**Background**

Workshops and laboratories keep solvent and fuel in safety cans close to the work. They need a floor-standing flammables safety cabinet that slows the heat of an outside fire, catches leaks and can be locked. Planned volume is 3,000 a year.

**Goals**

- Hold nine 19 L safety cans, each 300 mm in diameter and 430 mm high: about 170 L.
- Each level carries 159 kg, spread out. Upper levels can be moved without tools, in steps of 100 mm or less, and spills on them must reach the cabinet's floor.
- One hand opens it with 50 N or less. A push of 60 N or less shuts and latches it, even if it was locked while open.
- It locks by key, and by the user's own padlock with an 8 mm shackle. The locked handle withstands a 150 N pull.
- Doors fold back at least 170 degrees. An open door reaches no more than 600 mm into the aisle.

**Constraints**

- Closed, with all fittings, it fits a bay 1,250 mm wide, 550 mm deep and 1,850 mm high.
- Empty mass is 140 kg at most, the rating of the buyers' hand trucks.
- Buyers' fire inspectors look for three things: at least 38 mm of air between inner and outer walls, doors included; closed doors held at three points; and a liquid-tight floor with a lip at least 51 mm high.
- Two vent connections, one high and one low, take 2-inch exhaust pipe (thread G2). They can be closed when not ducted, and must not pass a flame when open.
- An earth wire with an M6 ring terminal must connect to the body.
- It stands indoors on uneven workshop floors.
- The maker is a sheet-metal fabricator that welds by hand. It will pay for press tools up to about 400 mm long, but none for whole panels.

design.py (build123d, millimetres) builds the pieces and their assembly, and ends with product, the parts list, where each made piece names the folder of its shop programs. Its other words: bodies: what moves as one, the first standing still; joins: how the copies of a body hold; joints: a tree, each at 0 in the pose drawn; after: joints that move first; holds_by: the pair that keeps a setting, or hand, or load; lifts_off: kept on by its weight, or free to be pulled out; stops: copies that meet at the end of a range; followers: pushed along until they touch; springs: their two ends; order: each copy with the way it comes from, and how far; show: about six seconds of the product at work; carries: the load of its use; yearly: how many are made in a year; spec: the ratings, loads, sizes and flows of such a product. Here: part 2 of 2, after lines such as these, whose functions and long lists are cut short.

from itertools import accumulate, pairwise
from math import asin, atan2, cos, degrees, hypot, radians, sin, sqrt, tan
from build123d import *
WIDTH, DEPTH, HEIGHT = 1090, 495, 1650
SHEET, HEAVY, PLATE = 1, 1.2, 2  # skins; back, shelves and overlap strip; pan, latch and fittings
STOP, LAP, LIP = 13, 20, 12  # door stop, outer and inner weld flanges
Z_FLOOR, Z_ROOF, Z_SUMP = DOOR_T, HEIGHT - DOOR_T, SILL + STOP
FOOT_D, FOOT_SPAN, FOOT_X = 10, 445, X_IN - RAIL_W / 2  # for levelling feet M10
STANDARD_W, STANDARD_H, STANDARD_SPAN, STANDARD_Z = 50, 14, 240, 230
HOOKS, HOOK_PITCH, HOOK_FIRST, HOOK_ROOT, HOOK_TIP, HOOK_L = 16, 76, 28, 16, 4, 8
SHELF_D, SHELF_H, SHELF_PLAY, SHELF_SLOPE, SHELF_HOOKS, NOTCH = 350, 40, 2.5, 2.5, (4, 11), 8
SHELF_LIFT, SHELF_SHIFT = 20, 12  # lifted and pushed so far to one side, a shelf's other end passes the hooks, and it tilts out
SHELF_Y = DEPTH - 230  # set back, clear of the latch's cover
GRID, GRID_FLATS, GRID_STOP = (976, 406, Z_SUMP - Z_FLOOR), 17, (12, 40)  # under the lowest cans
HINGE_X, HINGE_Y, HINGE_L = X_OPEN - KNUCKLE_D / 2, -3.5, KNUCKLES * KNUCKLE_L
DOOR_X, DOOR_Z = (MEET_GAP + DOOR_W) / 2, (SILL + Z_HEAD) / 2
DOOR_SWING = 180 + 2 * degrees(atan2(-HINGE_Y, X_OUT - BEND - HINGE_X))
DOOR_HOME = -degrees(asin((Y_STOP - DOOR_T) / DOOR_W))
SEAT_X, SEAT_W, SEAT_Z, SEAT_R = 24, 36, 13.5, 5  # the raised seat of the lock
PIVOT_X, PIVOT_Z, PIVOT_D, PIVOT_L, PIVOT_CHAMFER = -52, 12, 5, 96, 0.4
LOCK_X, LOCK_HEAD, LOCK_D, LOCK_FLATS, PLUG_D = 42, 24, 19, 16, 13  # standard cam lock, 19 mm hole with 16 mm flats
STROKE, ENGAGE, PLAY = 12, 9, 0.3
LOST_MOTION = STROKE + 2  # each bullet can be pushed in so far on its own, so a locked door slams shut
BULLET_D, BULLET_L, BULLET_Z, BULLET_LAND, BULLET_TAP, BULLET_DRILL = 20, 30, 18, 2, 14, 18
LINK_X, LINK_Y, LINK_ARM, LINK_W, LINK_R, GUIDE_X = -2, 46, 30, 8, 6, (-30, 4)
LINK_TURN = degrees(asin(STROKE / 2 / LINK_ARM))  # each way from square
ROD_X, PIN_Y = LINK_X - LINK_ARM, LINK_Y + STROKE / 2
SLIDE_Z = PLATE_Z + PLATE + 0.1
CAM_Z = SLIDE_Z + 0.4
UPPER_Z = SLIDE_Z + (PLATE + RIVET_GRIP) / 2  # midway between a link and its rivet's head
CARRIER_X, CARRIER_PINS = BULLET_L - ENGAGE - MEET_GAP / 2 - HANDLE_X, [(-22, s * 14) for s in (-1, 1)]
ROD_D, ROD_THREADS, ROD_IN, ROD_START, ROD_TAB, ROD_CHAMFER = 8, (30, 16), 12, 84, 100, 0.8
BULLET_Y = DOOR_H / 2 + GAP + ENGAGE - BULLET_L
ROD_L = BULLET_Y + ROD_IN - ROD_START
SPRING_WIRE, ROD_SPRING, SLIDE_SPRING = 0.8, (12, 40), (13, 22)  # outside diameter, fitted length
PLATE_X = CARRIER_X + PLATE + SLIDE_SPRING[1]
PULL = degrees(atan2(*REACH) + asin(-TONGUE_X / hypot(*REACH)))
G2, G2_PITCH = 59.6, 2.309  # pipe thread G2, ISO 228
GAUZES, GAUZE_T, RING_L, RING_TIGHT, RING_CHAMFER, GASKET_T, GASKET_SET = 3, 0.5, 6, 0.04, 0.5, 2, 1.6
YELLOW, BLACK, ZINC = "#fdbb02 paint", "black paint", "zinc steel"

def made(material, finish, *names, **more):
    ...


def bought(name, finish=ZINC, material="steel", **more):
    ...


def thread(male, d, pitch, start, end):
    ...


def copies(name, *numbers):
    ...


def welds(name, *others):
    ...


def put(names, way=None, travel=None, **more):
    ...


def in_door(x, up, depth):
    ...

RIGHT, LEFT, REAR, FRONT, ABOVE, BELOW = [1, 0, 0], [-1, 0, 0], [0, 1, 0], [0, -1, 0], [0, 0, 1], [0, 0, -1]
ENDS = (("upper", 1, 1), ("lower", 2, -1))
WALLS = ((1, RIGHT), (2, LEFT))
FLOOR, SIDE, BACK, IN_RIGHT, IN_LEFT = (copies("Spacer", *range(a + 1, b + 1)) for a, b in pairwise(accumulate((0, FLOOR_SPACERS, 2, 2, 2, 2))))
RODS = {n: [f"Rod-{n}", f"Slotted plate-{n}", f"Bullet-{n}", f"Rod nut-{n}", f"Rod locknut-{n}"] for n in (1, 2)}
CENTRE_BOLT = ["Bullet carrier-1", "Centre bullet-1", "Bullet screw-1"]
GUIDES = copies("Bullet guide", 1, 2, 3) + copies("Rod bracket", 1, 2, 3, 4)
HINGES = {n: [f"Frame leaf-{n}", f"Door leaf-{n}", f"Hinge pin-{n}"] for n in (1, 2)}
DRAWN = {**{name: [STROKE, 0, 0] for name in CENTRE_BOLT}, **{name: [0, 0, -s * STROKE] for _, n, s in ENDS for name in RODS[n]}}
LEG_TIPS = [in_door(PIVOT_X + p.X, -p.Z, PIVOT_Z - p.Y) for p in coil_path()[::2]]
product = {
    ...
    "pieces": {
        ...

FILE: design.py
        **made("stainless steel 303", "stainless steel", "Bullet", threads=[thread(False, ROD_D, 1.25, 0, BULLET_TAP)]),
        **made("nickel alloy X-750", "steel", "Rod spring"),  # keeps its force in a fire
        **made("spring steel", "blackened steel", "Slide spring"),
        **made("spring steel", "blackened steel", "Paddle spring", flexible=True),
        **made("mild steel S235", YELLOW, "Vent flange", "Vent tube", "Floor rail", "Bullet guide", "Grid stop"),

        **{name: bought("piano hinge 1530 x 50 x 1.5 to weld on, with its pin staked in", YELLOW)
           for name in ("Frame leaf", "Door leaf", "Hinge pin")},
        # its two keys are kept by the user and aren't drawn
        "Lock body": bought("cam lock 19 x 16, quarter turn, with two keys", "chrome", "zinc",
                            threads=[thread(True, LOCK_D, 1, 0, 15)]),
        "Lock plug": bought("cam lock 19 x 16, quarter turn, with two keys", "chrome", "zinc",
                            threads=[thread(False, 4, 0.7, CAM_Z - SEAT_Z + 1.9, CAM_Z - SEAT_Z - 6.1)]),
        "Lock nut": bought("cam lock nut M19 x 1", threads=[thread(False, LOCK_D, 1, 0, 4)]),
        "Gauze": bought("flame arrester gauze disc 54.6, 30 mesh", "stainless steel", "stainless steel 304"),
        "Bung": bought("drum plug G2", "blackened steel", threads=[thread(True, G2, G2_PITCH, 0, -15)]),
        "Bung gasket": bought("flat gasket 66 x 59.6 x 2 for a G2 drum plug", "black rubber", "rubber NBR"),
        "Bullet bush": bought("PTFE-lined bush ISO 3547, 20 x 23 x 15", "steel"),
        "Weld screw": bought("weld screw M5 x 10", "steel", threads=[thread(True, 5, 0.8, 0, -10)]),
        "Weld stud": bought("weld stud ISO 13918 PT M4 x 10", "steel", threads=[thread(True, 4, 0.7, -0.7, -9.2)]),
        "Earth nut": bought("weld nut M6 with round base", "steel", threads=[thread(False, 6, 1, 0, 6.5)]),
        "Foot nut": bought("weld nut DIN 929 M10", "steel", threads=[thread(False, FOOT_D, 1.5, 0, 8)]),
        "Earth washer": bought("toothed contact washer M6", "#9a8a55 zinc steel"),
        "Earth screw": {"bought": "ISO4017 M6x12", "finish": "#9a8a55 zinc steel"},
        "Clinch nut": {"bought": "CLINCH M4"},
        "Cover screw": {"bought": "ISO7045 M4x6"},
        "Cam screw": {"bought": "ISO7045 M4x8"},
        "Cam washer": {"bought": "ISO7089 M4"},
        "Clip": {"bought": "DIN6799 4"},
        "Plate nut": {"bought": "ISO7040 M5"},
        "Pan nut": {"bought": "ISO10511 M4"},
        "Pan washer": bought("thick washer DIN 7349 M4, 12 x 1.6"),
        "Rod nut": {"bought": "ISO4032 M8"},
        "Rod locknut": {"bought": "ISO7040 M8"},
        "Bullet screw": {"bought": "ISO4762 M6x12"},
    },
    "bodies": {
        "body": ["Base-1"],
        "right door": ["Right door-1", "Right liner-1", "Door leaf-1", "Access cover-1", "Pan-1", "Padlock lug-1",
                       "Pivot pin-1", "Paddle spring-1", "Latch plate-1", "Lock body-1", "Lock nut-1", "Slide spring-1",
                       *IN_RIGHT, *GUIDES, *copies("Bullet bush", 1, 2, 3), *copies("Rod spring", 1, 2), *copies("Clip", 1, 2),
                       *[f"{name}-{n}" for n in (1, 2, 3, 4) for name in (
                           "Clinch nut", "Cover screw", "Weld screw", "Plate nut", "Weld stud", "Pan washer", "Pan nut", "Shoulder rivet")]],
        "left door": ["Left door-1", "Left liner-1", "Door leaf-2", "Overlap strip-1", "Strike-3", *IN_LEFT],
        "paddle": ["Paddle-1"],
        "slide": ["Slide-1", *copies("Shoulder rivet", 7, 8)],
        "centre bolt": CENTRE_BOLT,
        **{f"{end} link": [f"Link-{n}", f"Shoulder rivet-{4 + n}"] for end, n, _ in ENDS},
        **{f"{end} rod": RODS[n] for end, n, _ in ENDS},
        **{f"shelf {n}": [f"Shelf-{n}", f"Shelf rib-{n}"] for n in (1, 2)},
        "floor grid": ["Floor grid-1"],
        "lock": ["Lock plug-1", "Lock cam-1", "Cam washer-1", "Cam screw-1"],
    },
    "joins": [
        # MIG, continuous along the sump's rim and where the vent tubes meet the inner sides, stitched elsewhere; the vent flanges
        # and bullet guides are only tacked, to spare their bores; spot welds where both sides can be reached, and arc spot welds
        # through the skin that closes over a spacer, ground flush; the studs are arc-shot, the weld screws and nuts projection-welded
        *[w for name in ("Sump-1", "Inner back-1", "Inner roof-1") for w in welds(name, "Inner side-1", "Inner side-2")],
        *welds("Sump-1", *FLOOR, *copies("Grid stop", 1, 2)),
        *welds("Inner back-1", "Sump-1", "Inner roof-1", *BACK),
        *welds("Inner side-1", "Standard-1", "Standard-2", SIDE[0], "Jamb-1", "Vent tube-1"),
        *welds("Inner side-2", "Standard-3", "Standard-4", SIDE[1], "Jamb-2", "Vent tube-2"),
        *[w for n in (1, 2) for w in welds(f"Floor rail-{n}", f"Inner side-{n}", "Base-1", *copies("Foot nut", 2 * n - 1, 2 * n))],
        *welds("Base-1", *FLOOR, "Strike-2", "Sump-1", "Right side-1", "Left side-1", "Back-1"),
        *welds("Top-1", "Strike-1", "Inner roof-1", "Right side-1", "Left side-1", "Back-1"),
        *welds("Back-1", *BACK),
        *welds("Right side-1", "Back-1", SIDE[0], "Jamb-1", "Vent flange-1", "Earth nut-1"),
        *welds("Left side-1", "Back-1", SIDE[1], "Jamb-2", "Vent flange-2"),
        *welds("Right door-1", "Right liner-1", "Door leaf-1", *IN_RIGHT, *GUIDES),
        *welds("Left door-1", "Left liner-1", "Door leaf-2", *IN_LEFT, "Strike-3"),
        *welds("Right liner-1", *IN_RIGHT),
        *welds("Left liner-1", "Overlap strip-1", *IN_LEFT),
        *welds("Pan-1", "Padlock lug-1", *copies("Weld screw", 1, 2, 3, 4), *copies("Weld stud", 1, 2, 3, 4)),
        *[[f"{a}-{n}", f"{b}-{n}", kind] for n in (1, 2) for a, b, kind in (
            ("Jamb", "Frame leaf", "weld"), ("Vent flange", "Vent tube", "weld"), ("Shelf", "Shelf rib", "weld"),
            ("Retaining ring", "Vent tube", "press"), ("Hinge pin", "Frame leaf", "crimp"))],
        *[[nut, "Right liner-1", "press"] for nut in copies("Clinch nut", 1, 2, 3, 4)],
        *[[rivet, "Latch plate-1", "stake"] for rivet in copies("Shoulder rivet", 1, 2, 3, 4)],
        *[[rivet, "Slide-1", "stake"] for rivet in copies("Shoulder rivet", 7, 8)],
        *[[f"Shoulder rivet-{4 + n}", f"Link-{n}", "stake"] for n in (1, 2)],
        # thread-locking compound
        *[[f"Bullet-{n}", f"Rod-{n}", "glue"] for n in (1, 2)],
        ["Bullet screw-1", "Centre bullet-1", "glue"], ["Cam screw-1", "Lock plug-1", "glue"],
        # retaining compound, after coating
        *[[f"Bullet bush-{n}", f"Bullet guide-{n}", "glue"] for n in (1, 2, 3)],
    ],

    "joints": [
        {"name": "right door", "type": "hinge", "on": "body", "moves": "right door", "at": [HINGE_X, HINGE_Y, DOOR_Z],
         "axis": ABOVE, "range": [0, DOOR_SWING], "after": {"paddle": PULL}},
        {"name": "left door", "type": "hinge", "on": "body", "moves": "left door", "at": [-HINGE_X, HINGE_Y, DOOR_Z],
         "axis": BELOW, "range": [DOOR_HOME, DOOR_SWING], "after": {"paddle": PULL, "right door": 90}},
        {"name": "paddle", "type": "hinge", "on": "right door", "moves": "paddle", "at": in_door(PIVOT_X, 0, PIVOT_Z),
         "axis": BELOW, "range": [0, PULL]},
        {"name": "slide", "type": "slide", "on": "right door", "moves": "slide", "at": in_door(GUIDE_X[0], 0, SLIDE_Z),
         "axis": RIGHT, "range": [0, STROKE]},
        {"name": "centre bolt", "type": "slide", "on": "slide", "moves": "centre bolt", "at": in_door(CARRIER_PINS[0][0], 0, UPPER_Z),
         "axis": RIGHT, "range": [0, LOST_MOTION]},
        *[{"name": f"{end} link", "type": "hinge", "on": "right door", "moves": f"{end} link",
           "at": in_door(LINK_X, s * LINK_Y, SLIDE_Z), "axis": [0, -s, 0], "range": [0, 2 * LINK_TURN]} for end, _, s in ENDS],
        *[{"name": f"{end} rod", "type": "slide", "on": "right door", "moves": f"{end} rod",
           "at": in_door(ROD_X, s * BULLET_Y, BULLET_Z), "axis": [0, 0, -s], "range": [0, STROKE]} for end, _, s in ENDS],
        # a shelf lifts right off, and is pushed aside and tilted to reach another row; only the lift within its notches is given
        *[{"name": f"shelf {n}", "type": "slide", "on": "body", "moves": f"shelf {n}", "axis": ABOVE, "range": [0, NOTCH / 2],
           "at": [0, SHELF_Y, STANDARD_Z + HOOK_FIRST + i * HOOK_PITCH], "lifts_off": True} for n, i in enumerate(SHELF_HOOKS, 1)],
        {"name": "floor grid", "type": "slide", "on": "body", "moves": "floor grid", "axis": ABOVE, "range": [0, NOTCH / 2],
         "at": [0, DEPTH / 2, Z_FLOOR], "lifts_off": True},
        {"name": "lock", "type": "hinge", "on": "right door", "moves": "lock", "at": in_door(LOCK_X, 0, SEAT_Z),
         "axis": REAR, "range": [0, 90], "holds_by": ["Lock plug-1", "Lock body-1"]},
    ],
    "stops": [
        {"joint": "right door", "at": 0, "between": ["Right liner-1", "Overlap strip-1"]},
        {"joint": "left door", "at": DOOR_HOME, "between": ["Left liner-1", "Base-1"]},
        {"joint": "right door", "at": DOOR_SWING, "between": ["Right door-1", "Right side-1"]},
        {"joint": "left door", "at": DOOR_SWING, "between": ["Left door-1", "Left side-1"]},
        {"joint": "paddle", "at": 0, "between": ["Paddle-1", "Pan-1"]},
        *[{"joint": "slide", "at": at, "between": ["Slide-1", "Shoulder rivet-1"]} for at in (0, STROKE)],
        *[{"joint": "centre bolt", "at": at, "between": ["Bullet carrier-1", "Shoulder rivet-7"]} for at in (0, LOST_MOTION)],
    ],
    "followers": [
        {"joint": "slide", "between": ["Slide-1", "Paddle-1"], "toward": -1},
        *[{"joint": f"{end} link", "between": [f"Link-{n}", "Slide-1"], "toward": -1} for end, n, _ in ENDS],
        *[{"joint": f"{end} rod", "between": [f"Slotted plate-{n}", f"Shoulder rivet-{4 + n}"], "toward": -1} for end, n, _ in ENDS],
    ],
    "springs": [
        {"copy": "Paddle spring-1", "from": ["right door", LEG_TIPS[0]], "to": ["paddle", LEG_TIPS[1]]},
        {"copy": "Slide spring-1", "from": ["right door", in_door(PLATE_X, 0, BULLET_Z)],
         "to": ["centre bolt", in_door(CARRIER_X + PLATE, 0, BULLET_Z)]},
        *[{"copy": f"Rod spring-{n}", "from": ["right door", in_door(ROD_X, s * (BULLET_Y - ROD_SPRING[1]), BULLET_Z)],
           "to": [f"{end} rod", in_door(ROD_X, s * BULLET_Y, BULLET_Z)]} for end, n, s in ENDS],
    ],
    # The bare doors are shimmed in the opening and their hinges welded on whole; the cabinet is coated as one; latch and shelves go in
    # afterwards, with the doors open. Here the doors stay shut, so latch and shelves are listed before the doors are hung
    "order": [
        {"group": "left inner wall", "steps": [put("Inner side-2"), put(copies("Standard", 3, 4), RIGHT, 40), put(SIDE[1], LEFT, 40)]},
        *[step for n, out in WALLS for step in (
            {"group": f"rail {n}", "steps": [put(f"Floor rail-{n}"), put(copies("Foot nut", 2 * n - 1, 2 * n), ABOVE, 50)]},
            {"group": f"vent {n}", "steps": [put(f"Vent tube-{n}"), put(f"Vent flange-{n}", out, 10)]},
            {"group": f"shelf {n}", "steps": [put(f"Shelf-{n}"), put(f"Shelf rib-{n}", BELOW, 50)]})],
        {"group": "floor", "steps": [put("Sump-1"), put(copies("Grid stop", 1, 2), ABOVE, 60), put(FLOOR, BELOW, 20)]},

        {"group": "inner box", "steps": [
            put("Inner side-1"), put(copies("Standard", 1, 2), LEFT, 40), put(SIDE[0], RIGHT, 40), put("@floor", LEFT, 60),
            put("Inner back-1", path=[[0, 0, LAP + 1], [0, 40, 0]]), put("Inner roof-1", ABOVE, 40), put("@left inner wall", LEFT, 60),
            put(BACK, REAR, 40), put("@rail 1", BELOW, 50), put("@rail 2", BELOW, 50)]},
        {"group": "right wall", "steps": [put("Right side-1"), put("Earth nut-1", LEFT, 60), put("Jamb-1", REAR, 60)]},
        {"group": "left wall", "steps": [put("Left side-1"), put("Jamb-2", REAR, 60)]},
        {"group": "head", "steps": [put("Top-1"), put("Strike-1", path=[[0, 0, 5], [0, 60, 0], [0, 0, -60]])]},
        {"group": "handle", "steps": [
            put("Pan-1"), put(copies("Weld screw", 1, 2, 3, 4) + copies("Weld stud", 1, 2, 3, 4), REAR, 40),
            put("Padlock lug-1", FRONT, 40), put("Paddle spring-1", FRONT, 40), put("Paddle-1", FRONT, 60), put("Pivot pin-1", ABOVE, 110),
            put(copies("Clip", 1, 2), LEFT, 30), put(["Lock body-1", "Lock plug-1"], FRONT, 40), put("Lock nut-1", REAR, 30),
            put("Lock cam-1", REAR, 20), put("Cam washer-1", REAR, 20), put("Cam screw-1", REAR, 20)]},
        {"group": "bolt", "steps": [put("Bullet carrier-1"), put("Centre bullet-1", LEFT, 20), put("Bullet screw-1", RIGHT, 30),
                                    put("Slide spring-1", RIGHT, 20)]},
        {"group": "latch", "steps": [
            put("Latch plate-1"), put("Slide-1", REAR, 20), put(copies("Link", 1, 2), REAR, 20), put("@bolt", REAR, 40),
            put(copies("Slotted plate", 1, 2), REAR, 40), put(copies("Shoulder rivet", *range(1, 9)), REAR, 20)]},
        *[{"group": f"{end} bolt", "steps": [put(f"Rod-{n}"), put(f"Bullet-{n}", [0, 0, s], 20), put(f"Rod spring-{n}", [0, 0, -s], ROD_L)]}
          for end, n, s in ENDS],
        {"group": "right lining", "steps": [put("Right liner-1"), put(copies("Clinch nut", 1, 2, 3, 4), FRONT, 20)]},
        {"group": "left lining", "steps": [put("Left liner-1"), put("Overlap strip-1", REAR, 20)]},
        {"group": "left door", "steps": [put("Left door-1"), put(["Strike-3", *IN_LEFT], REAR, 50), put("@left lining", REAR, 40),
                                         put(HINGES[2], LEFT, 20)]},
        {"group": "cabinet", "steps": [
            put("Base-1"), put("Strike-2", path=[[0, 0, -5], [0, 60, 0], [0, 0, 60]]),
            put("@inner box", path=[[0, 0, LAP + 1], [0, DEPTH, 0]]),
            *[put(side, path=[[0, -LAP, 0], [s * 80, 0, 0]]) for side, s in (("@right wall", 1), ("@left wall", -1))],
            put("@head", ABOVE, 60), put("Back-1", REAR, 40), *[put(f"@vent {n}", out, 60) for n, out in WALLS],
            put("Floor grid-1", path=[[0, 0, GRID[2] + 6], [0, -DEPTH, 0]]),
            *[put(f"@shelf {n}", path=[[0, 0, SHELF_LIFT], [0, -DEPTH, DEPTH * tan(radians(SHELF_SLOPE))]]) for n in (1, 2)],
            put("@left door", FRONT, 60)]},
        put("Right door-1"), put(copies("Rod bracket", 1, 2, 3, 4) + IN_RIGHT, REAR, 50),
        *[put(f"Bullet guide-{n}", out, 20) for n, out in enumerate((ABOVE, BELOW, LEFT), 1)],
        put("@right lining", REAR, 40), put(HINGES[1], RIGHT, 20),
        *[put(f"Bullet bush-{n}", out, 20) for n, out in enumerate((ABOVE, BELOW, LEFT), 1)],
        put("@latch", path=[[42, 0, 0], [0, 60, 0]]), put("@handle", FRONT, 60),
        *[put(copies(name, 1, 2, 3, 4), REAR, 50) for name in ("Pan washer", "Pan nut", "Plate nut")],
        put(copies("Rod nut", 1, 2), REAR, 60),  # each is held in a spanner until its rod is screwed through it
        *[step for end, n, s in ENDS for step in (
            put(f"@{end} bolt", [0, 0, s], ROD_L + 40), put(f"Rod locknut-{n}", path=[[0, 0, -s * 16], [30, 0, 0], [0, 60, 0]]))],
        put("Access cover-1", REAR, 20), put(copies("Cover screw", 1, 2, 3, 4), REAR, 20),
        put("@cabinet", REAR, 60, aside=DRAWN),  # the right door meets its opening with the bullets drawn
        *[put(f"{name}-{k}", out, 60) for n, out in WALLS for name, k in (
            *[("Gauze", GAUZES * (n - 1) + i + 1) for i in range(GAUZES)], ("Retaining ring", n), ("Bung gasket", n), ("Bung", n))],
        put("Earth washer-1", RIGHT, 10), put("Earth screw-1", RIGHT, 20),
    ],
    "show": [
        {"move": {"paddle": PULL}, "seconds": 0.7}, {"move": {"right door": 30}, "seconds": 0.6},
        {"move": {"right door": 125, "paddle": 0}, "seconds": 1}, {"move": {"left door": 115}, "seconds": 1.3},
        {"move": {"left door": 0}, "seconds": 1.2}, {"move": {"right door": 30, "paddle": PULL}, "seconds": 0.8},
        {"move": {"right door": 0}, "seconds": 0.5}, {"move": {"paddle": 0}, "seconds": 0.3}, {"move": {"lock": 90}, "seconds": 0.5},
    ],
    "carries": [{"on": [shelf], "newtons": 1560} for shelf in (*copies("Shelf", 1, 2), "Floor grid-1")],
    "spec": {"size": [None, None, HEIGHT], "mates": [["Vent tube-1", "G2"], ["Vent tube-2", "G2"]],
             "loads": [{"joint": "paddle", "newtons": 150}],
             "work": [{"drive": "paddle", "by": "hand", "out": out, "travel": STROKE} for out in ("slide", "upper rod", "lower rod")]},
}
